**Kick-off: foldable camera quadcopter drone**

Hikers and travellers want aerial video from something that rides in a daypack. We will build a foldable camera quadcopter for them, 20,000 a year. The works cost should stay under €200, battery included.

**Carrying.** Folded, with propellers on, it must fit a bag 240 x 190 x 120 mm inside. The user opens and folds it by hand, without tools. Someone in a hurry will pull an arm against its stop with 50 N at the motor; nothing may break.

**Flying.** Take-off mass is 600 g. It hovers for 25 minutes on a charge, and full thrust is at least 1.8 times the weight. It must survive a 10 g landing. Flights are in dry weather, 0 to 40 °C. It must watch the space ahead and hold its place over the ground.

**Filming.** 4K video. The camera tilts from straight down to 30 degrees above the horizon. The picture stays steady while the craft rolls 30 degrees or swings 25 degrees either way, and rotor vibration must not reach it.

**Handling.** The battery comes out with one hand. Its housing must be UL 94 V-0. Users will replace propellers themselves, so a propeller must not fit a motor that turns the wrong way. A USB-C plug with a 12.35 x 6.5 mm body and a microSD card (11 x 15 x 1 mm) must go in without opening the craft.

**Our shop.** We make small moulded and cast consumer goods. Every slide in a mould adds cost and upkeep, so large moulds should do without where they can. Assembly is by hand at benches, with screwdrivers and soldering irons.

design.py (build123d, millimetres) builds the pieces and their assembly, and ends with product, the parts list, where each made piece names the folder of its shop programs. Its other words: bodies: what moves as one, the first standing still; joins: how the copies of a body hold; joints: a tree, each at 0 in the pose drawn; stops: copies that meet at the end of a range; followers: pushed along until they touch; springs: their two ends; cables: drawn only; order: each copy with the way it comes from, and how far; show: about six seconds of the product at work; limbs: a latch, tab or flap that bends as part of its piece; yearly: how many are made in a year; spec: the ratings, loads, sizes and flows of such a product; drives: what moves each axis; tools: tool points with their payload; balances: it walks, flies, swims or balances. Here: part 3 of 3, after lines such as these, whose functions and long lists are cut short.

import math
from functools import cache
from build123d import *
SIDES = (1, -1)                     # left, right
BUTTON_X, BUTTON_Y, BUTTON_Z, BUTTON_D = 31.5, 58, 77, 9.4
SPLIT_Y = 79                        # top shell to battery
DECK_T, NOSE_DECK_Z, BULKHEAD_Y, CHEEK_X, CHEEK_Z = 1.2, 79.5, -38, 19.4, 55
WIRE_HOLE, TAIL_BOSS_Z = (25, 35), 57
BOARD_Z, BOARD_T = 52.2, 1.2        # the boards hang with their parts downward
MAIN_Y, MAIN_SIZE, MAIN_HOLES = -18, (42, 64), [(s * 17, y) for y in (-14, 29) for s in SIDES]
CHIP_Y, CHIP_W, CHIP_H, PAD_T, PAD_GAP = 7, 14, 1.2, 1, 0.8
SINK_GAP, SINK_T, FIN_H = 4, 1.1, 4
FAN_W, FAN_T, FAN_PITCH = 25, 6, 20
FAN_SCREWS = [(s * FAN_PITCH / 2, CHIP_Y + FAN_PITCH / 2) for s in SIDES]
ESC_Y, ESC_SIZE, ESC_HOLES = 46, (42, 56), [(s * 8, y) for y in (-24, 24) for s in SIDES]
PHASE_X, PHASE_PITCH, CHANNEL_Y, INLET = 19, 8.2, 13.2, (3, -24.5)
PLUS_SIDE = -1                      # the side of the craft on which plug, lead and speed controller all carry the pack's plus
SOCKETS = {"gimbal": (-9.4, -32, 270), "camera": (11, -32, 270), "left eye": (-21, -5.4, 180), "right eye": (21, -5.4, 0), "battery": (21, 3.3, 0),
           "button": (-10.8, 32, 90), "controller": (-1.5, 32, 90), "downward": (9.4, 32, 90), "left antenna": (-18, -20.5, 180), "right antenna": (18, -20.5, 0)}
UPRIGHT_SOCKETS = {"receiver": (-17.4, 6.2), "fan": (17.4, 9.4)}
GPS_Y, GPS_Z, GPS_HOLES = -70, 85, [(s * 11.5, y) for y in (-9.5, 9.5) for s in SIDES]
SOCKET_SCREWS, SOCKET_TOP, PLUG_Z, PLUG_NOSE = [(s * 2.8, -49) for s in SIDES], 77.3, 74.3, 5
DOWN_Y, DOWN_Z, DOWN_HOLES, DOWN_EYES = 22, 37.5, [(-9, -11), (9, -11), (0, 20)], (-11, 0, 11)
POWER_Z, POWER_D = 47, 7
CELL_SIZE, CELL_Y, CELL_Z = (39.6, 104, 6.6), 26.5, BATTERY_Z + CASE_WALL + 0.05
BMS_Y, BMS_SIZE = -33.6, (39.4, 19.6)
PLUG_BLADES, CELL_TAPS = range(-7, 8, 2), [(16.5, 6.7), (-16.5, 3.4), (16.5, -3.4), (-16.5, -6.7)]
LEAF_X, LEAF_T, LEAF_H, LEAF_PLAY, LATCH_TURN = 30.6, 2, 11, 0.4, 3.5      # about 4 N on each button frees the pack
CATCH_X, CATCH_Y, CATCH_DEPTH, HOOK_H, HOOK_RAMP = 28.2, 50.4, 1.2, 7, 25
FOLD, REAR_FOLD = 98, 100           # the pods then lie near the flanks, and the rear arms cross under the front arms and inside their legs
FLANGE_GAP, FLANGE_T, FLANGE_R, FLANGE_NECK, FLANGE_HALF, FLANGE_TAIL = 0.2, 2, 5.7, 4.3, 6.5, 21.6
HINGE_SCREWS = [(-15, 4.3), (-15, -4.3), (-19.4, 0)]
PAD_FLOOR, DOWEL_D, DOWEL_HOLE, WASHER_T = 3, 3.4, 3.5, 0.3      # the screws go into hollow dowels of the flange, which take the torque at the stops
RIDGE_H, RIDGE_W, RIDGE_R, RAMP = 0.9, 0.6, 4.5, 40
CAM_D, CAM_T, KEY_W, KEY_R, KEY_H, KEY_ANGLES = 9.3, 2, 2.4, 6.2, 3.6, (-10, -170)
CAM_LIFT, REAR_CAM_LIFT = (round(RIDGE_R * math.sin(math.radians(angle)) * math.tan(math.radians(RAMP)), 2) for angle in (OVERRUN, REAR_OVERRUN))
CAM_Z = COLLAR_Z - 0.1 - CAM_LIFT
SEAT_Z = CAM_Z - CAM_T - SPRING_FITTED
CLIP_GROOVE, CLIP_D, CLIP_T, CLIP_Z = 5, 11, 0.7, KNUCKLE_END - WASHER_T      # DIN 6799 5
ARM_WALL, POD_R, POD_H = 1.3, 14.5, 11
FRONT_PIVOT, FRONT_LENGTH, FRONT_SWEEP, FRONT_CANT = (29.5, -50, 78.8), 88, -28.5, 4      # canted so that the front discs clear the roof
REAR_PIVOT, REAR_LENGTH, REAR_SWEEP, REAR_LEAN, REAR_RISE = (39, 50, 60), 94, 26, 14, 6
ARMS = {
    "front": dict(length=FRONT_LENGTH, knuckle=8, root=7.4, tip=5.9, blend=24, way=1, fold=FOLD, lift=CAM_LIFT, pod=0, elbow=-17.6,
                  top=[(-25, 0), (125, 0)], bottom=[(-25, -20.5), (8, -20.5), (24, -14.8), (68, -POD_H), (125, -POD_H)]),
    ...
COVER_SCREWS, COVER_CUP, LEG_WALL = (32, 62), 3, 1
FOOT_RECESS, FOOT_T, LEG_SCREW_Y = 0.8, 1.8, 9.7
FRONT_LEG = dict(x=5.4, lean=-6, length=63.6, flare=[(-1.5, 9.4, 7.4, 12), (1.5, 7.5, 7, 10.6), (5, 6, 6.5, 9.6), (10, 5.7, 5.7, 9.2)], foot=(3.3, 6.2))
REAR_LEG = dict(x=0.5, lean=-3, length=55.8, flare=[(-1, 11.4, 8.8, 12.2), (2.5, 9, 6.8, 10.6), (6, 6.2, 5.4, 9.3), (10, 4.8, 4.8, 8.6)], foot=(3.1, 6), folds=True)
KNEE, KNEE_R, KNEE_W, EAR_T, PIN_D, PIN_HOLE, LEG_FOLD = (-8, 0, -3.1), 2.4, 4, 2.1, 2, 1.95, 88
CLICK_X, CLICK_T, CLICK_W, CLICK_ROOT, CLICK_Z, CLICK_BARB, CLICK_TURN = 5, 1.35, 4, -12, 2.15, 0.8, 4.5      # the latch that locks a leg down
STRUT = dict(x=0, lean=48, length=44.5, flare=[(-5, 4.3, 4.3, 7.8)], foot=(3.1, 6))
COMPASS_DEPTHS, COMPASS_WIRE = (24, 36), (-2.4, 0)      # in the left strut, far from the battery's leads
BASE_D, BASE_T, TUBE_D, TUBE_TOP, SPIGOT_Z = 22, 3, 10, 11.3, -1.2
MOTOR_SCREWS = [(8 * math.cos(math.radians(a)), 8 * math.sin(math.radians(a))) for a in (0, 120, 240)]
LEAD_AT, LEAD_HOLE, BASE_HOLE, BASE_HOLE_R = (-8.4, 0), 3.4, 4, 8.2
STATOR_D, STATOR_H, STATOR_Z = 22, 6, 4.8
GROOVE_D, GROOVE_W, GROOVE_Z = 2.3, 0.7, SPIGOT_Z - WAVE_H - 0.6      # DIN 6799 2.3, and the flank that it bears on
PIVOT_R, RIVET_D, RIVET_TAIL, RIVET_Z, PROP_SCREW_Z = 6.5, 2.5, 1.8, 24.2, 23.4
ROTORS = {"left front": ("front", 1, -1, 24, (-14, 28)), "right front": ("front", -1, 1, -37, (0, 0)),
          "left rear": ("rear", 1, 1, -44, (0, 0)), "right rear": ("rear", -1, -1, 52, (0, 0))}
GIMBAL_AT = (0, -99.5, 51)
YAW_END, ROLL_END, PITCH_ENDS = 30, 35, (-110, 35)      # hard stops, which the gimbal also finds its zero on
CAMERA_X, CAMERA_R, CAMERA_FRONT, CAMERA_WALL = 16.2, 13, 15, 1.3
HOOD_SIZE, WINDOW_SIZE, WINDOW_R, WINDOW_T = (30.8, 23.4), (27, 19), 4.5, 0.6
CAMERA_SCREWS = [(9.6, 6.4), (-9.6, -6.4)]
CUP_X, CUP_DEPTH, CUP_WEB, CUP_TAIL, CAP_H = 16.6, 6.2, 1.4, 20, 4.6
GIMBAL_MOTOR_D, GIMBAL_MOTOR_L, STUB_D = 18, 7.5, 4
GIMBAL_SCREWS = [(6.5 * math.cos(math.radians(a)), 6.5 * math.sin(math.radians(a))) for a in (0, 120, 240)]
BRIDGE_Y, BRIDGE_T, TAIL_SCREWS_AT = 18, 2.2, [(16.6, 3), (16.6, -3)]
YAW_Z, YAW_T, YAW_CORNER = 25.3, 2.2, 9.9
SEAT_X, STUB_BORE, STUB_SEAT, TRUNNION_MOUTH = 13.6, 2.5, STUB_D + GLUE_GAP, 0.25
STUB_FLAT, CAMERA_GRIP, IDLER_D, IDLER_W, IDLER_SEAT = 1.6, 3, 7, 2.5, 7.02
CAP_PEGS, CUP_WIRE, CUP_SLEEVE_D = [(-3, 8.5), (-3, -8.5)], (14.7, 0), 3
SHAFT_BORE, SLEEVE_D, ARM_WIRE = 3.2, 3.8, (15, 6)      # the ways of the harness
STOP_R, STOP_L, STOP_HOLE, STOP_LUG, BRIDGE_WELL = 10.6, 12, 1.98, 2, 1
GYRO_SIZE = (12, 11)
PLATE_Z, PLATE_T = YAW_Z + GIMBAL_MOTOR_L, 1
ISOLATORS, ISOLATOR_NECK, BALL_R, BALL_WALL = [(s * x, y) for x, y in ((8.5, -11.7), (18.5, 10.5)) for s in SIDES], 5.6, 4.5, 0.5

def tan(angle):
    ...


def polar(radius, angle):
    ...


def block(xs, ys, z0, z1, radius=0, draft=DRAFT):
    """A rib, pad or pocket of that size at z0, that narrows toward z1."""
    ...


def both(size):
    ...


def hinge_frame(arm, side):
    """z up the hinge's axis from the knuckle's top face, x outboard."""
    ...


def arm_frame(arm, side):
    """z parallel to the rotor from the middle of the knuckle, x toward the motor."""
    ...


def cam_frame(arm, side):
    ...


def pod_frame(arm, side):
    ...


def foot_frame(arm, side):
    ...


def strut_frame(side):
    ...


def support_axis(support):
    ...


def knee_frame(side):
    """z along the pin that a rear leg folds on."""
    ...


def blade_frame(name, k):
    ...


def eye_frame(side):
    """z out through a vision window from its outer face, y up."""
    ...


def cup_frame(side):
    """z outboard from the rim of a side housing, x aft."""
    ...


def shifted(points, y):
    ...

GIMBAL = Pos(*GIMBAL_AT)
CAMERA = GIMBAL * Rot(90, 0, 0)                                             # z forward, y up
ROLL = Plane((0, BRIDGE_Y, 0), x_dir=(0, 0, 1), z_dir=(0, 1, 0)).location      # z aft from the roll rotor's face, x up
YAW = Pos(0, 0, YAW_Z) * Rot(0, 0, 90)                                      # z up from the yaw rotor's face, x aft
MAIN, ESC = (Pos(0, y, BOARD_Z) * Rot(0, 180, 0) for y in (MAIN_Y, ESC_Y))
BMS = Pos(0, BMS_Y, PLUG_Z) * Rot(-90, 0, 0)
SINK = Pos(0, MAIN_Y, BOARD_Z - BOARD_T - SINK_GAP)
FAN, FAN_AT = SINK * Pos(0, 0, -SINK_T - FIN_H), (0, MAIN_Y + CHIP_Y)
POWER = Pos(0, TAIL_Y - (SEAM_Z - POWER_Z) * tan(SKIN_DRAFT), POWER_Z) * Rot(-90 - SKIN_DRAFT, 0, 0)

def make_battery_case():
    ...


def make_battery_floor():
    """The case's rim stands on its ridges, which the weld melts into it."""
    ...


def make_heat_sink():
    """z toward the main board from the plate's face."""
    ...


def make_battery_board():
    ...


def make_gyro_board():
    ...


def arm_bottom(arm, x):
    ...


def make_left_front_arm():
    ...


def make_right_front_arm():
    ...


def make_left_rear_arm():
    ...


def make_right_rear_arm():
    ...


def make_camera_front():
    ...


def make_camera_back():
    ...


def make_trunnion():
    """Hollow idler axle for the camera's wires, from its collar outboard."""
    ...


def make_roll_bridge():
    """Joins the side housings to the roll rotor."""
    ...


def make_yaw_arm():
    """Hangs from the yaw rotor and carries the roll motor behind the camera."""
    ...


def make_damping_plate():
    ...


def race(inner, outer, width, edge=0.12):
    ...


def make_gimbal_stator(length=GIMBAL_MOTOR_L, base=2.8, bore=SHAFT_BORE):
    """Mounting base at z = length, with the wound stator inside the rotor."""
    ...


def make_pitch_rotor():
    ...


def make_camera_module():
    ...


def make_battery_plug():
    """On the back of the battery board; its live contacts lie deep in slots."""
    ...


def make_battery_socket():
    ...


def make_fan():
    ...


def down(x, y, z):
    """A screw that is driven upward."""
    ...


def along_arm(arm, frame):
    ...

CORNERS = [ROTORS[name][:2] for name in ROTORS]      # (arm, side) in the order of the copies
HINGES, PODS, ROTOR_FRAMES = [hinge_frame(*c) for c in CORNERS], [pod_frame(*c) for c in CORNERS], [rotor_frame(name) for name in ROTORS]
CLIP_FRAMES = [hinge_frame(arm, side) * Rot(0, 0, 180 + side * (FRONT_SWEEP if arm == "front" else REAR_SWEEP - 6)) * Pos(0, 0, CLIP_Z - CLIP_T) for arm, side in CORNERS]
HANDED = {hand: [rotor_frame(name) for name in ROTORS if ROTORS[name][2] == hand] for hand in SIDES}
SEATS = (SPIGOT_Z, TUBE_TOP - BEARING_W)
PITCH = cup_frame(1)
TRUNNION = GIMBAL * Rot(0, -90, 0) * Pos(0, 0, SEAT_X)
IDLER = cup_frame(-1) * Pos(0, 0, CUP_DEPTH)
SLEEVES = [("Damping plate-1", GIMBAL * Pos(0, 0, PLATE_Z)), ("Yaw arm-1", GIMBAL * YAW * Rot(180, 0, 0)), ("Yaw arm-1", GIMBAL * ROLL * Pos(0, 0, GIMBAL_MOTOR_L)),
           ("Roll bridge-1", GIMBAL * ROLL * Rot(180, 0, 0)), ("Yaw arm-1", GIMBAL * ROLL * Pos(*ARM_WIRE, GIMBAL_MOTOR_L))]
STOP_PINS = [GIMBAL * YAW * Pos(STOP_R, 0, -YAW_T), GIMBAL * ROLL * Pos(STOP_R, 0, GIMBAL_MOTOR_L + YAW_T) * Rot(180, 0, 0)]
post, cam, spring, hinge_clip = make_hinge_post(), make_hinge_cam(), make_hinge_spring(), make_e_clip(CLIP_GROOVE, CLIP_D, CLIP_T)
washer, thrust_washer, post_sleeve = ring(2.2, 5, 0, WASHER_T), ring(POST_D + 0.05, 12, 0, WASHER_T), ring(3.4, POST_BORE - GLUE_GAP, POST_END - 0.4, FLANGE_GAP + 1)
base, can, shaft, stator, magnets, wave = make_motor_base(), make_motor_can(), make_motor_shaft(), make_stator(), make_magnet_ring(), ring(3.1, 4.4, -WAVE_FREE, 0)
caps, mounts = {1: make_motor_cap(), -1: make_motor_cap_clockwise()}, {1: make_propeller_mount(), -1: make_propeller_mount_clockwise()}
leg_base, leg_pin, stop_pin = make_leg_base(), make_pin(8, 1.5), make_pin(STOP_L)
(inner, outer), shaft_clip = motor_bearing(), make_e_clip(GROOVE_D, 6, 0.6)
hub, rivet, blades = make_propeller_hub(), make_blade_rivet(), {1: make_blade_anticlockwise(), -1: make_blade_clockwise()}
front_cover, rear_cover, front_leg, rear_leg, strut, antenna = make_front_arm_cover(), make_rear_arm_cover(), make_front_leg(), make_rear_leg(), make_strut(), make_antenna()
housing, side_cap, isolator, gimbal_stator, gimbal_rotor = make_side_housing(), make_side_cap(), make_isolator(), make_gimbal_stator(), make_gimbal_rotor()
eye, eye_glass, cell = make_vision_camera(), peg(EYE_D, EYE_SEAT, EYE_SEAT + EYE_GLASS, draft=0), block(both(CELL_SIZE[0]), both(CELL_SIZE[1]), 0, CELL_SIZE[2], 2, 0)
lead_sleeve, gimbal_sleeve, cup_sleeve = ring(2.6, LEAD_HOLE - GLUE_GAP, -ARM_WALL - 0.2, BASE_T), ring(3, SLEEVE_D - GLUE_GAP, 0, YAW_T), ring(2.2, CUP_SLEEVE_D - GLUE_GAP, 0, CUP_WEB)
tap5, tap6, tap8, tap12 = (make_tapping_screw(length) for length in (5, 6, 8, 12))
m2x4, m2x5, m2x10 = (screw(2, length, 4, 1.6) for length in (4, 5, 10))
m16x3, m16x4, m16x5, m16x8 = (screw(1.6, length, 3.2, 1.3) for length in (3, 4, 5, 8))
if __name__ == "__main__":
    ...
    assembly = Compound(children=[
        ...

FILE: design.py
        MAIN * Pos(0, CHIP_Y, BOARD_T + CHIP_H) * block(both(CHIP_W - 1), both(CHIP_W - 1), 0, PAD_T, draft=0),  # Thermal pad-1
        SINK * make_heat_sink(),  # Heat sink-1
        *[SINK * down(x, y, -SINK_T) * tap12 for x, y in MAIN_HOLES],  # Sink screw
        FAN * Pos(0, CHIP_Y) * make_fan(),  # Fan-1
        *[FAN * down(x, y, -FAN_T) * m2x10 for x, y in FAN_SCREWS],  # Fan screw
        Location() * make_battery_socket(),  # Battery socket-1

        *[down(x, y, SOCKET_TOP - 1.4) * tap6 for x, y in SOCKET_SCREWS],  # Socket screw
        Location() * make_battery_case(),  # Battery case-1
        Location() * make_battery_floor(),  # Battery floor-1
        *[Pos(0, CELL_Y, CELL_Z + k * (CELL_SIZE[2] + 0.1)) * cell for k in range(3)],  # Cell
        BMS * make_battery_board(),  # Battery board-1
        BMS * make_battery_plug(),  # Battery plug-1
        arm_frame("front", 1) * make_left_front_arm(),  # Left front arm-1
        arm_frame("front", -1) * make_right_front_arm(),  # Right front arm-1
        arm_frame("rear", 1) * make_left_rear_arm(),  # Left rear arm-1
        arm_frame("rear", -1) * make_right_rear_arm(),  # Right rear arm-1
        *[place * front_cover for place in along_arm("front", arm_frame)],  # Front arm cover
        *[place * rear_cover for place in along_arm("rear", arm_frame)],  # Rear arm cover
        *[arm_frame(arm, side) * down(x, 0, arm_bottom(arm, x) + COVER_CUP - 1) * tap5 for arm, side in CORNERS for x in COVER_SCREWS],  # Cover screw
        *[place * support_axis(FRONT_LEG) * front_leg for place in along_arm("front", foot_frame)],  # Front leg
        *[place * support_axis(FRONT_LEG) * antenna for place in along_arm("front", foot_frame)],  # Antenna
        *[place * support_axis(REAR_LEG) * rear_leg for place in along_arm("rear", foot_frame)],  # Rear leg
        *[place * leg_base for place in along_arm("rear", foot_frame)],  # Leg base
        *[knee_frame(side) * Pos(0, 0, -4) * leg_pin for side in SIDES],  # Leg pin
        *[foot_frame(*corner) * down(0, side * LEG_SCREW_Y, -FOOT_T) * tap6 for corner in CORNERS for side in SIDES],  # Leg screw
        *[place * post for place in HINGES],  # Hinge post
        *[cam_frame(*corner) * Pos(0, 0, CAM_Z) * cam for corner in CORNERS],  # Hinge cam
        *[place * Pos(0, 0, SEAT_Z) * spring for place in HINGES],  # Hinge spring
        *[place * hinge_clip for place in CLIP_FRAMES],  # Hinge clip
        *[place * Pos(0, 0, CLIP_Z) * thrust_washer for place in HINGES],  # Thrust washer
        *[place * post_sleeve for place in HINGES],  # Post sleeve
        *[place * down(x, y, FLANGE_GAP - PAD_FLOOR) * washer for place in HINGES for x, y in HINGE_SCREWS],  # Hinge washer
        *[place * down(x, y, FLANGE_GAP - PAD_FLOOR - WASHER_T) * m2x4 for place in HINGES for x, y in HINGE_SCREWS],  # Hinge screw
        *[place * base for place in PODS],  # Motor base
        *[place * down(x, y, -ARM_WALL) * m2x4 for place in PODS for x, y in MOTOR_SCREWS],  # Motor screw
        *[place * Pos(*LEAD_AT) * lead_sleeve for place in PODS],  # Lead sleeve
        *[place * Pos(0, 0, STATOR_Z) * stator for place in PODS],  # Stator
        *[place * Pos(0, 0, z) * outer for place in PODS for z in SEATS],  # Motor bearing outer
        *[place * Pos(0, 0, z) * inner for place in PODS for z in SEATS],  # Motor bearing inner
        *[place * shaft for place in ROTOR_FRAMES],  # Motor shaft
        *[place * Pos(0, 0, SPIGOT_Z) * wave for place in ROTOR_FRAMES],  # Wave washer
        *[place * Pos(0, 0, GROOVE_Z) * shaft_clip for place in ROTOR_FRAMES],  # Shaft clip
        *[place * can for place in ROTOR_FRAMES],  # Motor can
        *[place * Pos(0, 0, STATOR_Z) * magnets for place in ROTOR_FRAMES],  # Magnet ring
        *[place * caps[1] for place in HANDED[1]],  # Motor cap
        *[place * caps[-1] for place in HANDED[-1]],  # Motor cap clockwise
        *[place * mounts[1] for place in HANDED[1]],  # Propeller mount
        *[place * mounts[-1] for place in HANDED[-1]],  # Propeller mount clockwise
        *[place * hub for place in ROTOR_FRAMES],  # Propeller hub
        *[place * Pos(side * PIVOT_R, 0, RIVET_Z) * rivet for place in ROTOR_FRAMES for side in SIDES],  # Blade rivet
        *[place * Pos(0, 0, PROP_SCREW_Z) * m2x5 for place in ROTOR_FRAMES],  # Propeller screw
        *[blade_frame(name, k) * blades[1] for name in ROTORS if ROTORS[name][2] > 0 for k in (0, 1)],  # Blade anticlockwise
        *[blade_frame(name, k) * blades[-1] for name in ROTORS if ROTORS[name][2] < 0 for k in (0, 1)],  # Blade clockwise
        *[Pos(x, y, NOSE_DECK_Z) * isolator for x, y in shifted(ISOLATORS, GIMBAL_AT[1])],  # Isolator
        GIMBAL * Pos(0, 0, PLATE_Z) * make_damping_plate(),  # Damping plate-1
        *[GIMBAL * YAW * Pos(x, y, GIMBAL_MOTOR_L + PLATE_T) * m16x3 for x, y in GIMBAL_SCREWS],  # Plate screw
        *[GIMBAL * place * gimbal_stator for place in (YAW, ROLL)],  # Gimbal stator
        *[GIMBAL * place * gimbal_rotor for place in (YAW, ROLL)],  # Gimbal rotor
        GIMBAL * make_yaw_arm(),  # Yaw arm-1
        *[place * gimbal_sleeve for _, place in SLEEVES],  # Gimbal sleeve
        *[place * stop_pin for place in STOP_PINS],  # Stop pin
        *[GIMBAL * YAW * down(x, y, -YAW_T) * m16x4 for x, y in GIMBAL_SCREWS],  # Yaw screw
        *[GIMBAL * ROLL * Pos(x, y, GIMBAL_MOTOR_L + YAW_T) * m16x4 for x, y in GIMBAL_SCREWS],  # Roll screw
        GIMBAL * ROLL * make_roll_bridge(),  # Roll bridge-1
        *[GIMBAL * ROLL * down(x, y, BRIDGE_WELL - BRIDGE_T) * m16x3 for x, y in GIMBAL_SCREWS],  # Bridge screw
        *[cup_frame(side) * housing for side in SIDES],  # Side housing
        *[cup_frame(side) * Pos(*CUP_WIRE, CUP_DEPTH) * cup_sleeve for side in SIDES],  # Housing sleeve
        *[cup_frame(side) * Pos(x, y, CUP_DEPTH + CUP_WEB) * m16x5 for side in SIDES for x, y in TAIL_SCREWS_AT],  # Housing screw
        *[cup_frame(side) * side_cap for side in SIDES],  # Side cap
        PITCH * make_gimbal_stator(CUP_DEPTH, 2.6, STUB_BORE),  # Pitch stator-1
        PITCH * make_pitch_rotor(),  # Pitch rotor-1
        *[PITCH * Pos(x, y, CUP_DEPTH + CUP_WEB) * m16x3 for x, y in GIMBAL_SCREWS],  # Pitch screw
        IDLER * race(5.9, IDLER_D, IDLER_W),  # Idler bearing outer-1
        IDLER * race(STUB_D, 5, IDLER_W),  # Idler bearing inner-1
        TRUNNION * make_trunnion(),  # Trunnion-1
        CAMERA * make_camera_front(),  # Camera front-1
        CAMERA * make_camera_back(),  # Camera back-1
        CAMERA * make_camera_module(),  # Camera module-1
        CAMERA * Rot(180, 0, 0) * make_gyro_board(),  # Gyro board-1
        CAMERA * Pos(0, 0, CAMERA_FRONT - 1) * block(*map(both, WINDOW_SIZE), 0, WINDOW_T, WINDOW_R, 0),  # Camera window-1
        *[CAMERA * down(x, y, -CAMERA_GRIP) * m16x8 for x, y in CAMERA_SCREWS],  # Camera screw
    ])


def copies(piece, *numbers):
    return [f"{piece}-{n}" for n in numbers]


def share(piece, corner, each):
    """The copies of a piece that belong to one of the four arms."""
    return copies(piece, *range(corner * each + 1, corner * each + each + 1))


def spot(frame, *point):
    return [round(v, 3) for v in (frame * Pos(*point or (0, 0, 0))).position]


def way(frame, *direction):
    return [round(v, 5) for v in ((frame * Pos(*direction or (0, 0, 1))).position - frame.position).normalized()]


def put(names, frame=Location(), direction=(0, 0, 1), travel=30):
    return {"put": [names] if isinstance(names, str) else names, "from": way(frame, *direction), "travel": travel}


def made(name, material, finish, **more):
    return {name: {"folder": name.lower().replace(" ", "_"), "material": material, "finish": finish, **more}}


def bought(name, sold_as, material, finish, grams, **more):
    return {name: {"bought": sold_as, "material": material, "finish": finish, "grams": grams, **more}}


def tapped(z0, z1):
    return [{"male": False, "d": 1.6, "pitch": 0.35, "from": [x, y, z0], "to": [x, y, z1]} for x, y in GIMBAL_SCREWS]


def stowed(name, bearing):
    """Both blades side by side, pointing so many degrees aft of the way the arm points."""
    arm, side, hand, heading, folds = ROTORS[name]
    point = 90 + side * ((FRONT_SWEEP if arm == "front" else REAR_SWEEP) + bearing - 90)
    return {f"{name} rotor": hand * ((point - 90 - heading + 180) % 360 - 180), f"{name} blade 1": 90 - folds[0], f"{name} blade 2": -90 - folds[1]}


DOWN, WORLD = (0, 0, -1), Location()
BLACK_ANODISED, ROTOR_MOTOR = "#181818 anodised", "frameless outrunner motor 2206, 12 slots, 14 poles, 1100 KV, 11.1 V 6 A"
LIGHT, SATIN, BLACK, DARK, BLACK_PAINT = "#b9b8b4 plastic", "#9c9b98 paint", "#1b1b1b plastic", "#2e2e2e plastic", "#1b1b1b paint"
GIMBAL_MOTOR = "brushless gimbal motor 1504, hollow shaft, Hall sensors, 12 V 0.5 A, 8 mN m at stall"
PITCH_MOTOR = "brushless gimbal motor 1503, hollow D shaft, Hall sensors, 12 V 0.4 A, 6 mN m at stall"
SCREWS = {"TAPPING 2x5": ["Vision", "Receiver", "Sensor", "Cover"], "TAPPING 2x6": ["Tail", "Strut", "Controller", "Socket", "Leg"], "TAPPING 2x8": ["Body", "Nose"], "TAPPING 2x12": ["Sink"],
          "ISO7045 M2x4": ["Motor", "Hinge"], "ISO7045 M2x5": ["Propeller"], "ISO7045 M2x10": ["Fan"], "ISO7045 M1.6x3": ["Plate", "Pitch", "Bridge"], "ISO7045 M1.6x4": ["Yaw", "Roll"],
          "ISO7045 M1.6x5": ["Housing"], "ISO7045 M1.6x8": ["Camera"]}
pieces = {
    **made("Frame", "PA6-GF30", BLACK), **made("Top shell", "PC-ABS", LIGHT), **made("Belly shell", "PC-ABS", "#a3a29f plastic"),
    **{name: entry for arm in ("Left front", "Right front", "Left rear", "Right rear") for name, entry in made(f"{arm} arm", "PA6-GF30", SATIN).items()},
    **made("Front arm cover", "PA6-GF30", "#9c9b98 plastic"), **made("Rear arm cover", "PA6-GF30", "#9c9b98 plastic"),
    **made("Front leg", "PA6", BLACK), **made("Rear leg", "PA6", BLACK), **made("Leg base", "PA6-GF30", BLACK), **made("Strut", "PA6", BLACK),
    **made("Hinge post", "stainless steel 420", "blackened steel"), **made("Hinge cam", "stainless steel 420", "stainless steel"), **made("Hinge spring", "spring steel", "blackened steel"),
    **made("Motor base", "aluminium 6061-T6", BLACK_ANODISED), **made("Motor cap", "aluminium 6061-T6", BLACK_ANODISED), **made("Motor cap clockwise", "aluminium 6061-T6", BLACK_ANODISED),
    **made("Motor can", "free-cutting steel 11SMnPb30", "nickel"), **made("Motor shaft", "stainless steel 420", "stainless steel"),
    **made("Propeller mount", "PA6-GF30", BLACK), **made("Propeller mount clockwise", "PA6-GF30", BLACK), **made("Propeller hub", "PA6-GF30", BLACK),
    **made("Blade anticlockwise", "PA6-GF30", DARK), **made("Blade clockwise", "PA6-GF30", DARK), **made("Blade rivet", "stainless steel 304", "blackened steel", set=True),
    **made("Damping plate", "aluminium 5052-H32", BLACK_ANODISED), **made("Isolator", "silicone", "black rubber"),
    **{name: entry for piece in ("Yaw arm", "Roll bridge", "Side housing", "Camera front", "Camera back") for name, entry in made(piece, "aluminium A380", BLACK_PAINT).items()},
    **made("Side cap", "PC-ABS", BLACK), **made("Trunnion", "stainless steel 303", "stainless steel"), **made("Heat sink", "aluminium A380", "aluminium"),
    **made("Battery case", "PC-ABS V0", "#a3a29f plastic"), **made("Battery floor", "PC-ABS V0", "#a3a29f plastic"),
    **made("Main board", "FR4", "green"), **made("Speed controller", "FR4", "green"), **made("Battery board", "FR4", "green"), **made("Gyro board", "FR4", "green"),
    **bought("Stator", ROTOR_MOTOR, "copper", "copper", 11),
    **bought("Magnet ring", ROTOR_MOTOR, "steel", "nickel", 5),
    **bought("Motor bearing outer", "ball bearing MR83ZZ 3 x 8 x 3", "bearing steel 100Cr6", "steel", 0.45), **bought("Motor bearing inner", "ball bearing MR83ZZ 3 x 8 x 3", "bearing steel 100Cr6", "steel", 0.2),
    **bought("Idler bearing outer", "ball bearing MR74ZZ 4 x 7 x 2.5", "bearing steel 100Cr6", "steel", 0.2), **bought("Idler bearing inner", "ball bearing MR74ZZ 4 x 7 x 2.5", "bearing steel 100Cr6", "steel", 0.12),
    **bought("Gimbal stator", GIMBAL_MOTOR, "aluminium", BLACK_ANODISED, 4, threads=tapped(GIMBAL_MOTOR_L, GIMBAL_MOTOR_L - 2.6)),
    **bought("Gimbal rotor", GIMBAL_MOTOR, "aluminium", BLACK_ANODISED, 3, threads=tapped(0, 2.6)),
    **bought("Pitch stator", PITCH_MOTOR, "aluminium", BLACK_ANODISED, 3.2, threads=tapped(CUP_DEPTH, CUP_DEPTH - 2.4)),
    **bought("Pitch rotor", PITCH_MOTOR, "aluminium", BLACK_ANODISED, 2.8),
    **bought("Camera module", "4K camera module, 1/2.3 inch sensor with lens, 3.3 V 0.8 W", "plastic", BLACK, 6),
    **bought("Camera window", "tinted cover glass 27 x 19 x 0.6", "glass", "#0a0a0c glass", 0.8),
    **bought("Vision window", "tinted cover glass disc 10 x 0.7", "glass", "#050506 plastic", 0.14),
    **bought("Vision camera", "VGA vision camera module, 3.3 V 0.2 W", "plastic", BLACK, 1),
    **bought("Downward sensor", "optical flow and infrared range sensor module, 5 V 0.4 W", "FR4", BLACK, 4),
    **bought("Satellite receiver", "GNSS receiver module with 18 mm patch antenna, 5 V 0.2 W", "FR4", "#c9a27a plastic", 9),
    **bought("Compass", "three-axis magnetometer on a strip with its lead, I2C, 5 V 0.01 W", "FR4", "green", 0.1),
    **bought("Fan", "fan 25 x 25 x 6, 5 V 0.4 W", "plastic", BLACK, 5),
    **bought("Antenna", "2.4 GHz printed strip antenna with coaxial lead", "FR4", BLACK, 0.4),
    **bought("Processor", "video processor BGA 14 x 14 with stacked memory, 3 W", "plastic", BLACK, 0.6),
    **bought("Thermal pad", "thermal gap pad 13 x 13 x 1", "silicone", "#d9a0a0 rubber", 0.5),
    **bought("Lead sleeve", "silicone sleeve 2.6 x 3.4 x 4.5", "silicone", "black rubber", 0.02), **bought("Gimbal sleeve", "silicone sleeve 3 x 3.8 x 2.2", "silicone", "black rubber", 0.01),
    **bought("Housing sleeve", "silicone sleeve 2.2 x 3 x 1.4", "silicone", "black rubber", 0.01), **bought("Post sleeve", "nylon sleeve 3.4 x 4 x 16.8", "PA6", "white plastic", 0.07),
    **bought("Thrust washer", "shim ring DIN 988 6 x 12 x 0.3", "stainless steel 304", "stainless steel", 0.2),
    **bought("Leg pin", "coiled spring pin ISO 8751 2 x 8, light duty", "spring steel", "blackened steel", 0.07),
    **bought("Wave washer", "wave washer 3.1 x 4.4, 0.6 free height", "stainless spring steel 301", "stainless steel", 0.01, flexible=True),
    **bought("Cell", "lithium polymer pouch cell 6640104, 3.7 V 3500 mAh 8 C, with protection board and thermistor in the pack", "aluminium", "aluminium", 57),
    **bought("Battery plug", "8-way battery plug with shrouded contacts, 25 A", "plastic", BLACK, 1.4), **bought("Battery socket", "8-way blade battery socket, 25 A", "plastic", BLACK, 2),
    **bought("Power button", "sealed push button 7 mm, 12 V 0.1 A", "plastic", BLACK, 1, threads=[{"male": True, "d": POWER_D, "pitch": 0.75, "from": [0, 0, 0], "to": [0, 0, -5]}]),
    **bought("Button nut", "panel nut M7 x 0.75", "brass", "nickel", 0.5, threads=[{"male": False, "d": POWER_D, "pitch": 0.75, "from": [0, 0, 0], "to": [0, 0, -2]}]),
    "Hinge clip": {"bought": "DIN6799 5"}, "Shaft clip": {"bought": "DIN6799 2.3"}, "Hinge washer": {"bought": "ISO7089 M2"},
    "Stop pin": {"bought": "ISO2338 2x12", "finish": "blackened steel"},
    **{f"{use} screw": {"bought": size, "finish": "blackened steel"} for size, uses in SCREWS.items() for use in uses},
}
for name, holes, z0, z1 in (("Motor base", MOTOR_SCREWS, 0, BASE_T), ("Hinge post", HINGE_SCREWS, FLANGE_GAP - PAD_FLOOR, FLANGE_GAP + FLANGE_T), ("Heat sink", FAN_SCREWS, -SINK_T - FIN_H, 0)):
    pieces[name]["threads"] = [{"male": False, "d": 2, "pitch": 0.4, "from": [x, y, z0], "to": [x, y, z1]} for x, y in holes]

bodies = {
    "body": ["Frame-1"],
    "battery": ["Battery case-1", "Battery floor-1", "Battery board-1", "Battery plug-1", *copies("Cell", 1, 2, 3)],
    "yaw arm": ["Yaw arm-1", "Gimbal rotor-1", "Gimbal stator-2", *copies("Yaw screw", 1, 2, 3), *copies("Roll screw", 1, 2, 3), *copies("Gimbal sleeve", 2, 3, 5), *copies("Stop pin", 1, 2)],
    "yoke": ["Roll bridge-1", "Gimbal rotor-2", "Pitch stator-1", "Idler bearing outer-1", *copies("Side housing", 1, 2), *copies("Side cap", 1, 2),
             *copies("Bridge screw", 1, 2, 3), *copies("Housing screw", 1, 2, 3, 4), *copies("Pitch screw", 1, 2, 3), "Gimbal sleeve-4", *copies("Housing sleeve", 1, 2)],
    "camera": ["Camera front-1", "Camera back-1", "Camera module-1", "Gyro board-1", "Camera window-1", "Pitch rotor-1", "Trunnion-1", "Idler bearing inner-1", *copies("Camera screw", 1, 2)],
}
joins = [["Battery floor-1", "Battery case-1", "weld"], ["Battery plug-1", "Battery board-1", "solder"], ["Processor-1", "Main board-1", "solder"],
         ["Cell-1", "Battery floor-1", "glue"], ["Cell-2", "Cell-1", "glue"], ["Cell-3", "Cell-2", "glue"],
         ["Camera window-1", "Camera front-1", "glue"], ["Thermal pad-1", "Processor-1", "glue"], ["Gyro board-1", "Camera module-1", "glue"], ["Compass-1", "Strut-1", "glue"],
         ["Idler bearing outer-1", "Side housing-2", "glue"], ["Trunnion-1", "Camera front-1", "glue"], ["Pitch rotor-1", "Camera front-1", "glue"],
         *([f"Gimbal sleeve-{k + 1}", holder, "glue"] for k, (holder, _) in enumerate(SLEEVES)),
         *([f"Vision window-{k}", "Top shell-1", "glue"] for k in (1, 2)), *([f"Side cap-{k}", f"Side housing-{k}", "glue"] for k in (1, 2)),
         *([f"Antenna-{k}", f"Front leg-{k}", "glue"] for k in (1, 2)), *([f"Housing sleeve-{k}", f"Side housing-{k}", "glue"] for k in (1, 2)),
         *([f"Stop pin-{k}", "Yaw arm-1", "press"] for k in (1, 2)),
         *([f"Isolator-{k}", other, "snap"] for k in (1, 2, 3, 4) for other in ("Frame-1", "Damping plate-1"))]
joints = [
    {"name": "gimbal yaw", "type": "hinge", "on": "body", "moves": "yaw arm", "at": GIMBAL_AT, "axis": [0, 0, 1], "range": [-YAW_END, YAW_END]},
    {"name": "gimbal roll", "type": "hinge", "on": "yaw arm", "moves": "yoke", "at": GIMBAL_AT, "axis": [0, 1, 0], "range": [-ROLL_END, ROLL_END]},
    {"name": "gimbal pitch", "type": "hinge", "on": "yoke", "moves": "camera", "at": GIMBAL_AT, "axis": [-1, 0, 0], "range": PITCH_ENDS},
    {"name": "battery", "type": "slide", "on": "body", "moves": "battery", "at": [0, SPLIT_Y, PLUG_Z], "axis": [0, 1, 0], "range": [0, 120], "comes_out": True,
     "after": {"left latch": LATCH_TURN, "right latch": LATCH_TURN}, "holds_by": ["Battery case-1", "Top shell-1"]},
]
limbs = [{"name": f"{word} latch", "of": "Battery case-1", "box": [[min(side * 25, side * 33), CATCH_Y - 6, BUTTON_Z - LEAF_H / 2 - 1], [max(side * 25, side * 33), SPLIT_Y, BUTTON_Z + LEAF_H / 2 + 1]],
          "at": [side * (LEAF_X - LEAF_T / 2), SPLIT_Y, BUTTON_Z], "axis": [0, 0, -side], "range": [0, LATCH_TURN]} for word, side in zip(("left", "right"), SIDES)]
drives = [{"joint": f"gimbal {axis}", "by": by, "rated": rated, "peak": peak, "speed": 300, "brake": False} for axis, by, rated, peak in (
    ("yaw", ["Gimbal stator-1", "Gimbal rotor-1"], 0.005, 0.007), ("roll", ["Gimbal stator-2", "Gimbal rotor-2"], 0.005, 0.007), ("pitch", ["Pitch stator-1", "Pitch rotor-1"], 0.004, 0.0055))]
stops = [{"joint": joint["name"], "at": end, "between": pair} for joint, pair in zip(joints, (["Stop pin-1", "Damping plate-1"], ["Roll bridge-1", "Stop pin-2"], ["Camera front-1", "Side housing-2"]))
         for end in joint["range"]]
followers, springs, arm_groups, arm_steps, propeller_steps = [], [], [], [], []
for k, (name, (arm, side, hand, heading, folds)) in enumerate(ROTORS.items()):
    n, hinge, pod, rotor = k + 1, HINGES[k], PODS[k], ROTOR_FRAMES[k]
    beam, cover, leg = f"{name.capitalize()} arm-1", f"{arm.capitalize()} arm cover-{k % 2 + 1}", f"{arm.capitalize()} leg-{k % 2 + 1}"
    foot = [leg, f"Antenna-{n}"] if arm == "front" else [f"Leg base-{k - 1}", f"Leg pin-{k - 1}"]      # what is fast to the pod
    turn = [r for r in ROTORS if ROTORS[r][2] == hand].index(name)
    cap, mount = (f"{piece}{'' if hand > 0 else ' clockwise'}-{turn + 1}" for piece in ("Motor cap", "Propeller mount"))
    outers, inners = share("Motor bearing outer", k, 2), share("Motor bearing inner", k, 2)
    pair = share("Blade anticlockwise" if hand > 0 else "Blade clockwise", turn, 2)
    bodies[f"{name} arm"] = [beam, cover, *foot, f"Hinge spring-{n}", f"Motor base-{n}", f"Lead sleeve-{n}", f"Stator-{n}", *outers, *share("Motor screw", k, 3), *share("Cover screw", k, 2), *share("Leg screw", k, 2)]
    bodies[f"{name} cam"] = [f"Hinge cam-{n}"]
    bodies[f"{name} rotor"] = [cap, mount, *(f"{piece}-{n}" for piece in ("Motor can", "Magnet ring", "Motor shaft", "Wave washer", "Shaft clip", "Propeller hub", "Propeller screw")), *inners, *share("Blade rivet", k, 2)]
    joins.append([cover, beam, "glue"])            # a toughened epoxy on primed faces, masked from the paint; the screws hold the cover while it cures
    # The motor is bonded with a retaining compound for 180 C
    joins += [[f"Stator-{n}", f"Motor base-{n}", "glue"], [f"Magnet ring-{n}", f"Motor can-{n}", "glue"], [cap, f"Motor can-{n}", "glue"], [f"Motor shaft-{n}", cap, "press"],
              *([ring_, f"Motor base-{n}", "press"] for ring_ in outers), [f"Lead sleeve-{n}", f"Motor base-{n}", "glue"], [f"Post sleeve-{n}", f"Hinge post-{n}", "glue"],
              [inners[1], f"Motor shaft-{n}", "press"],      # a push fit, so that the bell comes off
              *([rivet_, half, "stake"] for rivet_ in share("Blade rivet", k, 2) for half in (mount, f"Propeller hub-{n}"))]
    stow, leg_axis = stowed(name, 180 if arm == "front" else 90), foot_frame(arm, side) * support_axis(FRONT_LEG if arm == "front" else REAR_LEG)
    if arm == "front":
        leg_steps = [{"put": [leg]}, put(foot[1], leg_axis, (0, 0.028, 1), 40)]
    else:                                          # latched when down, and kept folded by the grip of its spring pin
        knee, latched = knee_frame(side), {f"{name} leg latch": CLICK_TURN}
        bodies[f"{name} leg"] = [leg]
        joins.append([foot[1], foot[0], "press"])
        joints.append({"name": f"{name} leg", "type": "hinge", "on": f"{name} arm", "moves": f"{name} leg", "at": spot(knee), "axis": way(knee), "range": [0, LEG_FOLD],
                       "after": latched, "holds_by": [foot[1], leg], "lifted": True})
        limbs.append({"name": f"{name} leg latch", "of": leg, "box": [[CLICK_X - CLICK_T - 0.5, -CLICK_W / 2 - 0.4, CLICK_ROOT], [CLICK_X + CLICK_BARB + 0.5, CLICK_W / 2 + 0.4, CLICK_Z + 3]],
                      "at": spot(leg_axis, CLICK_X - 0.25 - CLICK_T / 2, 0, CLICK_ROOT), "axis": way(leg_axis, 0, -1, 0), "range": [0, CLICK_TURN]})
        stops += [{"joint": f"{name} leg", "at": end, "between": [leg, other]} for end, other in ((0, foot[0]), (LEG_FOLD, cover))]
        stow.update({f"{name} leg": LEG_FOLD})
        leg_steps = [{"put": [foot[0]]}, {"put": [leg], "from": way(leg_axis, 0, 0, -1), "travel": 15}, put(foot[1], knee, travel=12)]
    joints += [
        {"name": f"{name} fold", "type": "hinge", "on": "body", "moves": f"{name} arm", "at": spot(hinge), "axis": way(hinge, 0, 0, side * ARMS[arm]["way"]), "range": [0, ARMS[arm]["fold"]],
         "after": stow, "holds_by": [f"Hinge cam-{n}", f"Hinge post-{n}"], "lifted": True},
        {"name": f"{name} cam", "type": "slide", "on": f"{name} arm", "moves": f"{name} cam", "at": spot(hinge, 0, 0, CAM_Z), "axis": way(hinge, 0, 0, -1),
         "range": [ARMS[arm]["lift"] - CAM_LIFT, RIDGE_H - CAM_LIFT]},
        {"name": f"{name} rotor", "type": "hinge", "on": f"{name} arm", "moves": f"{name} rotor", "at": spot(pod), "axis": way(pod, 0, 0, hand)}]
    for b in (0, 1):
        bodies[f"{name} blade {b + 1}"] = [pair[b]]
        joints.append({"name": f"{name} blade {b + 1}", "type": "hinge", "on": f"{name} rotor", "moves": f"{name} blade {b + 1}", "at": spot(blade_frame(name, b)), "axis": way(pod),
                       "range": [-90 - folds[b], 90 - folds[b]], "holds_by": "load"})
    stops += [{"joint": f"{name} fold", "at": end, "between": [beam, f"Hinge post-{n}"]} for end in (0, ARMS[arm]["fold"])]
    followers.append({"joint": f"{name} cam", "between": [f"Hinge cam-{n}", f"Hinge post-{n}"], "toward": -1})
    springs.append({"copy": f"Hinge spring-{n}", "from": [f"{name} arm", spot(hinge, 0, 0, SEAT_Z)], "to": [f"{name} cam", spot(hinge, 0, 0, CAM_Z - CAM_T)]})
    drives.append({"joint": f"{name} rotor", "by": [f"Stator-{n}", f"Magnet ring-{n}"], "rated": 0.03, "peak": 0.045, "speed": 60000, "brake": False})
    out = [25 * v for v in way(arm_frame(arm, side), *DOWN)]
    arm_groups += [
        {"group": f"{name} bell", "steps": [{"put": [cap]}, *(put(f"{piece}-{n}", pod, DOWN) for piece in ("Motor can", "Magnet ring"))]},
        # The shaft goes into the upper bearing while a hollow anvil still reaches its inner ring from below; the bell is pressed on with the shaft's lower end on the anvil
        {"group": f"{name} motor", "steps": [{"put": [f"Motor base-{n}"]}, put([outers[1], inners[1]], pod), put(f"Motor shaft-{n}", pod), put([outers[0], inners[0]], pod, DOWN),
                                             put(f"Lead sleeve-{n}", pod), put(f"Stator-{n}", pod), put(f"@{name} bell", pod), put(f"Wave washer-{n}", pod, DOWN), put(f"Shaft clip-{n}", rotor, (-1, 0, 0))]},
        {"group": f"{name} leg", "steps": leg_steps},
        {"group": f"{name} arm", "steps": [
            {"put": [beam]}, put(f"@{name} motor", pod), put(share("Motor screw", k, 3), pod, DOWN), *(put(f"{piece}-{n}", hinge) for piece in ("Hinge spring", "Hinge cam", "Hinge post")),
            {"put": [f"Thrust washer-{n}"], "path": [[2.4 * v for v in way(hinge, *DOWN)], out]},
            {"put": [f"Hinge clip-{n}"], "path": [[7.4 * v for v in way(CLIP_FRAMES[k], -1, 0, 0)], out]}, put(f"Post sleeve-{n}", hinge),
            put(f"@{name} leg", pod, DOWN), put(share("Leg screw", k, 2), pod, DOWN, 70),
            put(cover, pod, DOWN), put(share("Cover screw", k, 2), pod, DOWN)]},      # the leads are first laid in the open channel and passed up the post, the antenna's plug before the wires
        {"group": f"{name} propeller", "steps": [{"put": [mount]}, put(pair, pod), put(f"Propeller hub-{n}", pod), put(share("Blade rivet", k, 2), pod)]}]
    arm_steps += [{"put": [f"@{name} arm"], "path": [[(PAD_FLOOR + 0.2) * v for v in way(hinge)], [40 * v for v in way(hinge, 1, 0, 0)]]},
                  *({"put": share(piece, k, 3), "path": [[8 * v for v in way(hinge, *DOWN)], [0, 0, -35]]} for piece in ("Hinge washer", "Hinge screw"))]
    propeller_steps += [put(f"@{name} propeller", pod), put(f"Propeller screw-{n}", pod)]

sleeve = lambda n: put(f"Gimbal sleeve-{n}", SLEEVES[n - 1][1], travel=10)
order = [
    *arm_groups,
    {"group": "camera", "steps": [{"put": ["Camera front-1"]}, put("Camera window-1", CAMERA), put("Camera module-1", CAMERA, DOWN), put("Gyro board-1", CAMERA, DOWN),
                                  put(["Pitch rotor-1", "Pitch stator-1"], CAMERA, DOWN), put("Trunnion-1", CAMERA, DOWN), put("Camera back-1", CAMERA, DOWN), put(copies("Camera screw", 1, 2), CAMERA, DOWN),
                                  put("Side housing-1", PITCH), put(copies("Pitch screw", 1, 2, 3), PITCH), put("Housing sleeve-1", PITCH)]},
    {"group": "idler", "steps": [{"put": ["Side housing-2"]}, put(["Idler bearing outer-1", "Idler bearing inner-1"], IDLER), put("Housing sleeve-2", IDLER)]},
    {"group": "roll", "steps": [{"put": ["Roll bridge-1"]}, sleeve(4), put(["Gimbal rotor-2", "Gimbal stator-2"], ROLL), put(copies("Bridge screw", 1, 2, 3), ROLL, DOWN)]},
    {"group": "gimbal", "steps": [{"put": ["Yaw arm-1"]}, sleeve(2), sleeve(3), sleeve(5), *(put(f"Stop pin-{k + 1}", place) for k, place in enumerate(STOP_PINS)),
                                  put(["Gimbal rotor-1", "Gimbal stator-1"]), put(copies("Yaw screw", 1, 2, 3), YAW, DOWN), put("@roll", ROLL, DOWN, 50),
                                  put(copies("Roll screw", 1, 2, 3), ROLL), put("@camera", ROLL, DOWN, 50), put("@idler", IDLER), put(copies("Housing screw", 1, 2), PITCH),
                                  put(copies("Housing screw", 3, 4), IDLER), put("Side cap-1", PITCH), put("Side cap-2", IDLER)]},
    {"group": "main board", "steps": [{"put": ["Main board-1"]}, put("Processor-1", MAIN), put("Thermal pad-1", MAIN)]},
    {"group": "top shell", "steps": [{"put": ["Top shell-1"]}, *(put(f"Vision window-{k + 1}", eye_frame(side)) for k, side in enumerate(SIDES))]},
    {"group": "left strut", "steps": [{"put": ["Strut-1"]}, put("Compass-1", strut_frame(1) * support_axis(STRUT), (0, 0.018, 1), 50)]},
    {"group": "belly", "steps": [{"put": ["Belly shell-1"]}, put("@left strut", WORLD, DOWN), put("Strut-2", WORLD, DOWN), put(copies("Strut screw", 1, 2, 3, 4), WORLD, DOWN, 50),
                                 put("Downward sensor-1", travel=40), put(copies("Sensor screw", 1, 2, 3), travel=40), put("Power button-1", POWER),
                                 {"put": ["Button nut-1"], "path": [[12 * v for v in way(POWER, 0, 0, -1)], [0, 0, 30]]}]},
    {"group": "battery board", "steps": [{"put": ["Battery board-1"]}, put("Battery plug-1", BMS, DOWN)]},
    # The cells' tabs are soldered to the board while it stands on the open floor; the case goes on last
    {"group": "battery", "steps": [{"put": ["Battery floor-1"]}, *(put(f"Cell-{k}") for k in (1, 2, 3)), put("@battery board"), put("Battery case-1")]},
    {"put": ["Frame-1"]}, *arm_steps,
    {"put": ["Battery socket-1"], "path": [[0, -2, 0], [0, 0, -40]]}, put(copies("Socket screw", 1, 2), WORLD, DOWN, 45),
    put("Speed controller-1", WORLD, DOWN), put(copies("Controller screw", 1, 2, 3, 4), WORLD, DOWN),
    put("@main board", WORLD, DOWN), put("Heat sink-1", WORLD, DOWN), put(copies("Sink screw", 1, 2, 3, 4), WORLD, DOWN), put("Fan-1", WORLD, DOWN), put(copies("Fan screw", 1, 2), WORLD, DOWN),
    put(copies("Isolator", 1, 2, 3, 4)), put("Damping plate-1"), sleeve(1), put("@gimbal", WORLD, DOWN, 60), put(copies("Plate screw", 1, 2, 3)),
    put(copies("Vision camera", 1, 2)), put(copies("Vision screw", 1, 2)), put("Satellite receiver-1"), put(copies("Receiver screw", 1, 2, 3, 4)),
    put("@top shell", travel=45), put(copies("Nose screw", 1, 2), WORLD, DOWN, 45),
    put("@belly", WORLD, DOWN, 45), put(copies("Body screw", 1, 2, 3, 4) + copies("Tail screw", 1, 2), WORLD, DOWN, 45),
    *propeller_steps, put("@battery", WORLD, (0, 1, 0), 130),
]


def on(body, frame, *points):
    return [(body, (frame * Pos(*point)).position) for point in points]


def strand(corners, across, angle, radius):
    """One wire of a bundle: the corners of its way, moved off the bundle's middle."""
    ways = [(b - a).normalized() for (_, a), (_, b) in zip(corners, corners[1:])]
    u = (Vector(across) - ways[0] * ways[0].dot(Vector(across))).normalized()
    x, y = polar(radius, angle)
    offset, moved = u * x + ways[0].cross(u) * y, []
    for (body, point), before, after in zip(corners, ways[:1] + ways, ways + ways[-1:]):
        offset -= before * (offset.dot(before + after) / before.dot(before + after))
        moved.append((body, point + offset))
        offset -= after * offset.dot(after)
    return moved

def cable(d, colour, corners):
    """Straight runs between bends of a little over three diameters."""
    ways, through = [(b - a).normalized() for (_, a), (_, b) in zip(corners, corners[1:])], []
    for k, (body, point) in enumerate(corners):
        before, after = ways[max(k - 1, 0)], ways[min(k, len(ways) - 1)]
        reach = 3.3 * d * tan(before.get_angle(after) / 2)
        for at, heading in [(point - before * reach, before), (point + after * reach, after)] if reach > 0.02 else [(point, after)]:
            through.append([body, [round(v, 2) for v in at], [round(v, 4) for v in heading]])
    return {"d": d, "finish": f"{colour} rubber", "through": through}


def into(socket, *way_there):
    """The last stretch of a lead, into its socket under the main board."""
    if socket in UPRIGHT_SOCKETS:
        return on("body", WORLD, *way_there) + on("body", MAIN * Pos(*UPRIGHT_SOCKETS[socket], BOARD_T), (0, 0, 8.6), (0, 0, 3))
    x, y, facing = SOCKETS[socket]
    return on("body", WORLD, *way_there) + on("body", MAIN * Pos(x, y, BOARD_T + 1) * Rot(0, 0, facing), (4.6, 0, 0), (-2, 0, 0))


def motor_leads(name):
    """Three phase wires, and in front the antenna's coaxial lead: through the arm's channel and up the hinge post."""
    arm, side = ROTORS[name][:2]
    link, beam, hinge, pod = f"{name} arm", arm_frame(arm, side), hinge_frame(arm, side), pod_frame(arm, side)
    trunk = on(link, pod, (*LEAD_AT, STATOR_Z - 1.2), (*LEAD_AT, -5.4)) + on(link, beam, (COVER_SCREWS[1] + 4.5, 3.6, arm_bottom(arm, COVER_SCREWS[1]) + 6.4),
                                                                             (COVER_SCREWS[0] - 4, 3.6, arm_bottom(arm, COVER_SCREWS[0]) + 6))
    elbow = (beam.inverse() * hinge * Pos(0, 0, ARMS[arm]["elbow"])).position
    trunk += on(link, beam, (elbow.X + 8, elbow.Y, elbow.Z), tuple(elbow)) + on("body", hinge, (0, 0, 6.4 if arm == "front" else 5.6))
    if arm == "front":
        trunk += on("body", WORLD, (side * 4.2, -55.2, 85.8), (side * 4.2, -55.2, 57.4), (side * 13, -44, 57.4), (side * 13, 12.4, 57.4), (side * PHASE_X, 19.6, 57.4))
    else:
        trunk += on("body", WORLD, (side * WIRE_HOLE[0], WIRE_HOLE[1], 65.8), (side * WIRE_HOLE[0], WIRE_HOLE[1], 45.4), (side * PHASE_X, 45, 45.4))
    wires = [strand(trunk, way(pod, 1, 0, 0), 45 + 90 * k, 0.72) for k in range(4)]
    leads = []
    for k, (wire, colour) in enumerate(zip(wires, ("black", "grey", "white"))):      # soldered by colour, as marked on the board
        y, z = ESC_Y - ARMS[arm]["way"] * CHANNEL_Y + (k - 1) * PHASE_PITCH, wire[-1][1].Z
        leads.append(cable(1, colour, wire + on("body", WORLD, (side * PHASE_X, y, z), (side * PHASE_X, y, BOARD_Z - BOARD_T * (arm == "rear")))))
    if arm == "front":
        x, y, _ = SOCKETS[f"{name.split()[0]} antenna"]
        foot = on(link, foot_frame(arm, side) * support_axis(FRONT_LEG), (0, 3.2, -2), (0, 2.6, 4.4))
        across, drop = CHEEK_Z - 0.7, wires[3][-4][1]
        tail = on("body", WORLD, (drop.X, drop.Y, across), (side * 24.5, -48, across), (side * 24.5, MAIN_Y + y, BOARD_Z - BOARD_T - 1), (-x, MAIN_Y + y, BOARD_Z - BOARD_T - 1))
        leads.append(cable(0.8, "grey", foot + on(link, pod, (-6, 2.6, -5.8)) + wires[3][2:-4] + tail))
    return leads


def gimbal_leads():
    """Strands of seven fine wires: three of micro-coax from the camera, one from its gyro, one from each motor. They are passed bare through the hollow shafts;
    then the motors' wires are pressed into one insulation-displacement plug, and the others soldered to the paddle card of the camera socket."""
    up, across = ARM_WIRE
    back, low = BRIDGE_Y + GIMBAL_MOTOR_L + YAW_T + 2.1, YAW_Z - 5
    way_out = on("camera", GIMBAL, (-8, 0, 0), (-12, 0, 0)) + on("yoke", cup_frame(-1), (0, 0, 9.9), (*CUP_WIRE, 9.9), (*CUP_WIRE, 4))
    trunk = on("yoke", GIMBAL, (0, CUP_WIRE[0], 0)) + on("yaw arm", GIMBAL, (0, back, 0), (across, back, up), (across, 21, up), (across / 2, 13, low), (0, 6, low), (0, 0, low)) + \
        on("body", GIMBAL, (0, 0, 37.6), (0, 12.9, 37.6)) + on("body", WORLD, (0, -83.3, 82.2), (0, -63.4, 82.2), (0, -63.4, BOARD_Z - BOARD_T - 1))
    lay = lambda angle, radius: strand(way_out + trunk, (0, 1, 0), angle, radius)
    camera = [lay(close, 0.54)[:5] + lay(spread, 0.82)[5:] for close, spread in ((45, 60), (135, 120), (225, 240), (315, 300))]
    camera[0][:2] = on("camera", CAMERA, (2 - GYRO_SIZE[0] / 2, 0, -2.1), (-7.4, 0, -2.1)) + camera[0][1:2]
    left, right = lay(0, 0.82), lay(180, 0.82)
    pitch = on("yoke", PITCH, (2.2, 0, CUP_DEPTH), (2.2, 0, 10.1), (*CUP_WIRE, 10.1), (*CUP_WIRE, 4)) + on("yoke", GIMBAL, (0.82, CUP_WIRE[0] - 0.3, 0)) + left[6:]
    roll = on("yaw arm", GIMBAL * ROLL, (*polar(GIMBAL_MOTOR_D / 2, -35), GIMBAL_MOTOR_L - 1.4), (*polar(15, -35), GIMBAL_MOTOR_L - 1.4), (low - 2, -2, 1)) + right[9:]
    yaw = on("body", GIMBAL, *((x, y, PLATE_Z - 1.6) for x, y in ((GIMBAL_MOTOR_D / 2, 0), (12.6, 0), (10, 14)))) + on("body", WORLD, (2.2, -78, 82.2), (2.2, -63.4, 82.2), (2.2, -63.4, BOARD_Z - BOARD_T - 1))
    return [cable(0.75, "black", corners + into("camera")) for corners in camera] + [cable(0.85, "grey", corners + into("gimbal")) for corners in (pitch, roll, yaw)]


# Supply rails
#   Pack: three cells, 11.1 V, 8 A in hover and 23 A peak, held to 25 A by the speed controller, through a 30 A fuse, the battery board's switches, the plug and two 16 AWG wires to the speed controller
#   Main board: 11.1 V 2 A by a 3 A fuse and an 8-way lead from the speed controller; its converters give 5 V 0.3 A, 3.3 V 1.8 A and 1.8 V 0.3 A
# Drivers and inputs
#   Four rotors, 2.5 A in hover and 5.6 A peak: one PAC5527, six 35 A MOSFETs and a shunt that cuts a blocked rotor off, each, on the speed controller, by three 24 AWG wires; no encoders, no brakes
#   Gimbal motors, 0.5 A: one DRV8311 each on the main board, with their Hall sensors at its analogue inputs, by the gimbal's harness
#   Gyro on the camera, 3.3 V: the flight controller's second SPI port, by the same harness
#   Camera and vision cameras, 3.3 V: the processor's MIPI ports, by the harness and by two flexes. It records on a microSD card, and has a serial line to the flight controller
#   Antennas: the two ports of the radio module, which carries commands and video to and from the processor, by coaxial leads
#   Satellite receiver and downward sensor, 5 V: serial ports of the flight controller, by 6-way leads. Compass: its I2C bus, spliced into the downward sensor's lead
#   Fan, 5 V: its own 2-way socket; it runs whenever the craft is on
#   Power button: puts the pack's plus on the battery board's wake input, through the main board; the board then closes its switches, or opens them and so stops all drives
cables = [*(lead for name in ROTORS for lead in motor_leads(name)), *gimbal_leads()]
for side, eye in zip(SIDES, ("left eye", "right eye")):
    x, y = side * INLET[0], ESC_Y + INLET[1]
    cables.append(cable(2.2, "red" if side == PLUS_SIDE else "black", on("body", WORLD, (x, -43.4, PLUG_Z - 3.6), (x, -43.4, 60.2), (x, y, 60.2), (x, y, BOARD_Z))))
    cables.append(cable(0.3, "#c8781e", on("body", eye_frame(side), (0, 4, -7), (0, 5.6, -7)) + into(
        eye, (side * 24.5, -92, 89), (side * 24, -81, 82.5), (side * 14, -72, 82), (side * 4.6, -63.5, 82), (side * 4.6, -63.5, 53.2), (side * 25.6, -44, 53.2), (side * 25.6, MAIN_Y + SOCKETS[eye][1], 53.2))))
for k, (x, y) in enumerate(CELL_TAPS):             # the cells' tabs
    for z in {CELL_Z + (CELL_SIZE[2] + 0.1) * cell + CELL_SIZE[2] / 2 for cell in (k - 1, k) if 0 <= cell < 3}:
        front = CELL_Y - CELL_SIZE[1] / 2
        cables.append(cable(0.3, "grey", on("battery", WORLD, (x, front, z), (x, front - 1.5, z), (x, BMS_Y + BOARD_T + 1.5, PLUG_Z - y), (x, BMS_Y + BOARD_T, PLUG_Z - y))))
loop, strut_axis = 42.2, strut_frame(1) * support_axis(STRUT)      # the belly's leads lie in loops, so that it can be held 60 mm off while they are plugged in
cables += [
    cable(1, "black", into("receiver", (0, -60.4, GPS_Z), (0, -60.4, 42.4), (12, -50, 42.4), (21.5, -40, 42.4), (21.5, -22, 42.4))),
    cable(0.8, "red", into("fan", (-FAN_W / 2, MAIN_Y + UPRIGHT_SOCKETS["fan"][1], 39), (-UPRIGHT_SOCKETS["fan"][0], MAIN_Y + UPRIGHT_SOCKETS["fan"][1], 39))),
    cable(0.8, "grey", into("battery", (0, -43, PLUG_Z - 3.6), (0, -43, 54.2), (-25.6, -20, 54.2))),
    cable(1, "black", into("controller", (0, ESC_Y, BOARD_Z - BOARD_T), (0, ESC_Y, 43.4), (2, 24, 43.4))),
    cable(1, "black", into("downward", (-9, 33, DOWN_Z + 1), (-9, 33, loop), (-9, 70, loop), (-17, 70, loop), (-17, 28, loop), (-9, 22.5, 44.5))),
    cable(0.8, "grey", on("body", strut_axis, (0, 1.6, -COMPASS_DEPTHS[0]), (0, 0, -8)) + on("body", strut_frame(1), (*COMPASS_WIRE, -0.4), (*COMPASS_WIRE, 7.6)) +
          on("body", WORLD, (17, -22, 41.2), (15.5, 28, 41.2), (-8.2, 33, 41.2), (-8.2, 33, DOWN_Z + 1))),
    cable(0.8, "black", on("body", POWER, (0, 0, -9), (0, 0, -11.5)) + into("button", *((x, y, loop) for x, y in ((5, 68), (5, 48), (12, 48), (12, 68), (19, 68), (19, 28))), (11, 22.5, 44.5))),
]

folded = lambda arm, angle, bearing: {key: value for side in ("left", "right") for key, value in {f"{side} {arm} fold": angle, **stowed(f"{side} {arm}", bearing)}.items()}
straight = {f"{name} blade {b + 1}": -ROTORS[name][4][b] for name in ROTORS for b in (0, 1)}
legs = lambda part, angle: {f"{side} rear {part}": angle for side in ("left", "right")}
spin = lambda turns: {f"{name} rotor": 360 * turns for name in ROTORS}

product = {
    "name": "Folding camera quadcopter",
    "yearly": 20000,
    "pieces": pieces, "bodies": bodies, "joins": joins, "joints": joints, "stops": stops, "followers": followers, "springs": springs, "limbs": limbs,
    "drives": drives, "cables": cables, "order": order,
    "tools": [{"on": "Camera window-1", "at": spot(CAMERA, 0, 0, CAMERA_FRONT), "payload_kg": 0}],
    "balances": True,
    "show": [{"move": {**folded("front", 0, 180), **folded("rear", 0, -73), **legs("leg latch", CLICK_TURN)}, "seconds": 0.4}, {"move": legs("leg", LEG_FOLD), "seconds": 0.3},
             {"move": folded("rear", 72, -73), "seconds": 0.4}, {"move": folded("rear", REAR_FOLD, -22), "seconds": 0.3}, {"move": folded("front", FOLD, 180), "seconds": 0.6},
             {"move": folded("front", 0, 180), "seconds": 0.5}, {"move": folded("rear", 72, -73), "seconds": 0.3}, {"move": folded("rear", 0, -73), "seconds": 0.3},
             {"move": legs("leg", 0), "seconds": 0.3}, {"move": {**straight, **spin(0), **legs("leg latch", 0)}, "seconds": 0.4},
             {"move": {**spin(3), "gimbal pitch": -90}, "seconds": 1, "steady": True},
             {"move": {**spin(6), "gimbal pitch": 0, "gimbal yaw": 25, "gimbal roll": -15}, "seconds": 1, "steady": True},
             {"move": {**spin(9), "gimbal pitch": 15, "gimbal yaw": -25, "gimbal roll": 15}, "seconds": 1, "steady": True}],
    "spec": {"grams": 600, "volts": 11.1, "watts": 82, "run_hours": 0.42,
             "loads": [{"on": "Frame-1", "newtons": 45, "way": [0, 0, -1]},      # body, battery and gimbal in a landing at 10 g
                       {"on": "Motor base-1", "newtons": 50, "way": way(PODS[0], 0, -1, 0)},      # a hand that opens an arm against its stop; the right side mirrors the left
                       {"on": "Motor base-3", "newtons": 50, "way": way(PODS[2], 0, 1, 0)},
                       *({"on": f"Motor base-{k + 1}", "newtons": 3.8, "way": way(PODS[k])} for k in (0, 2))]},
}
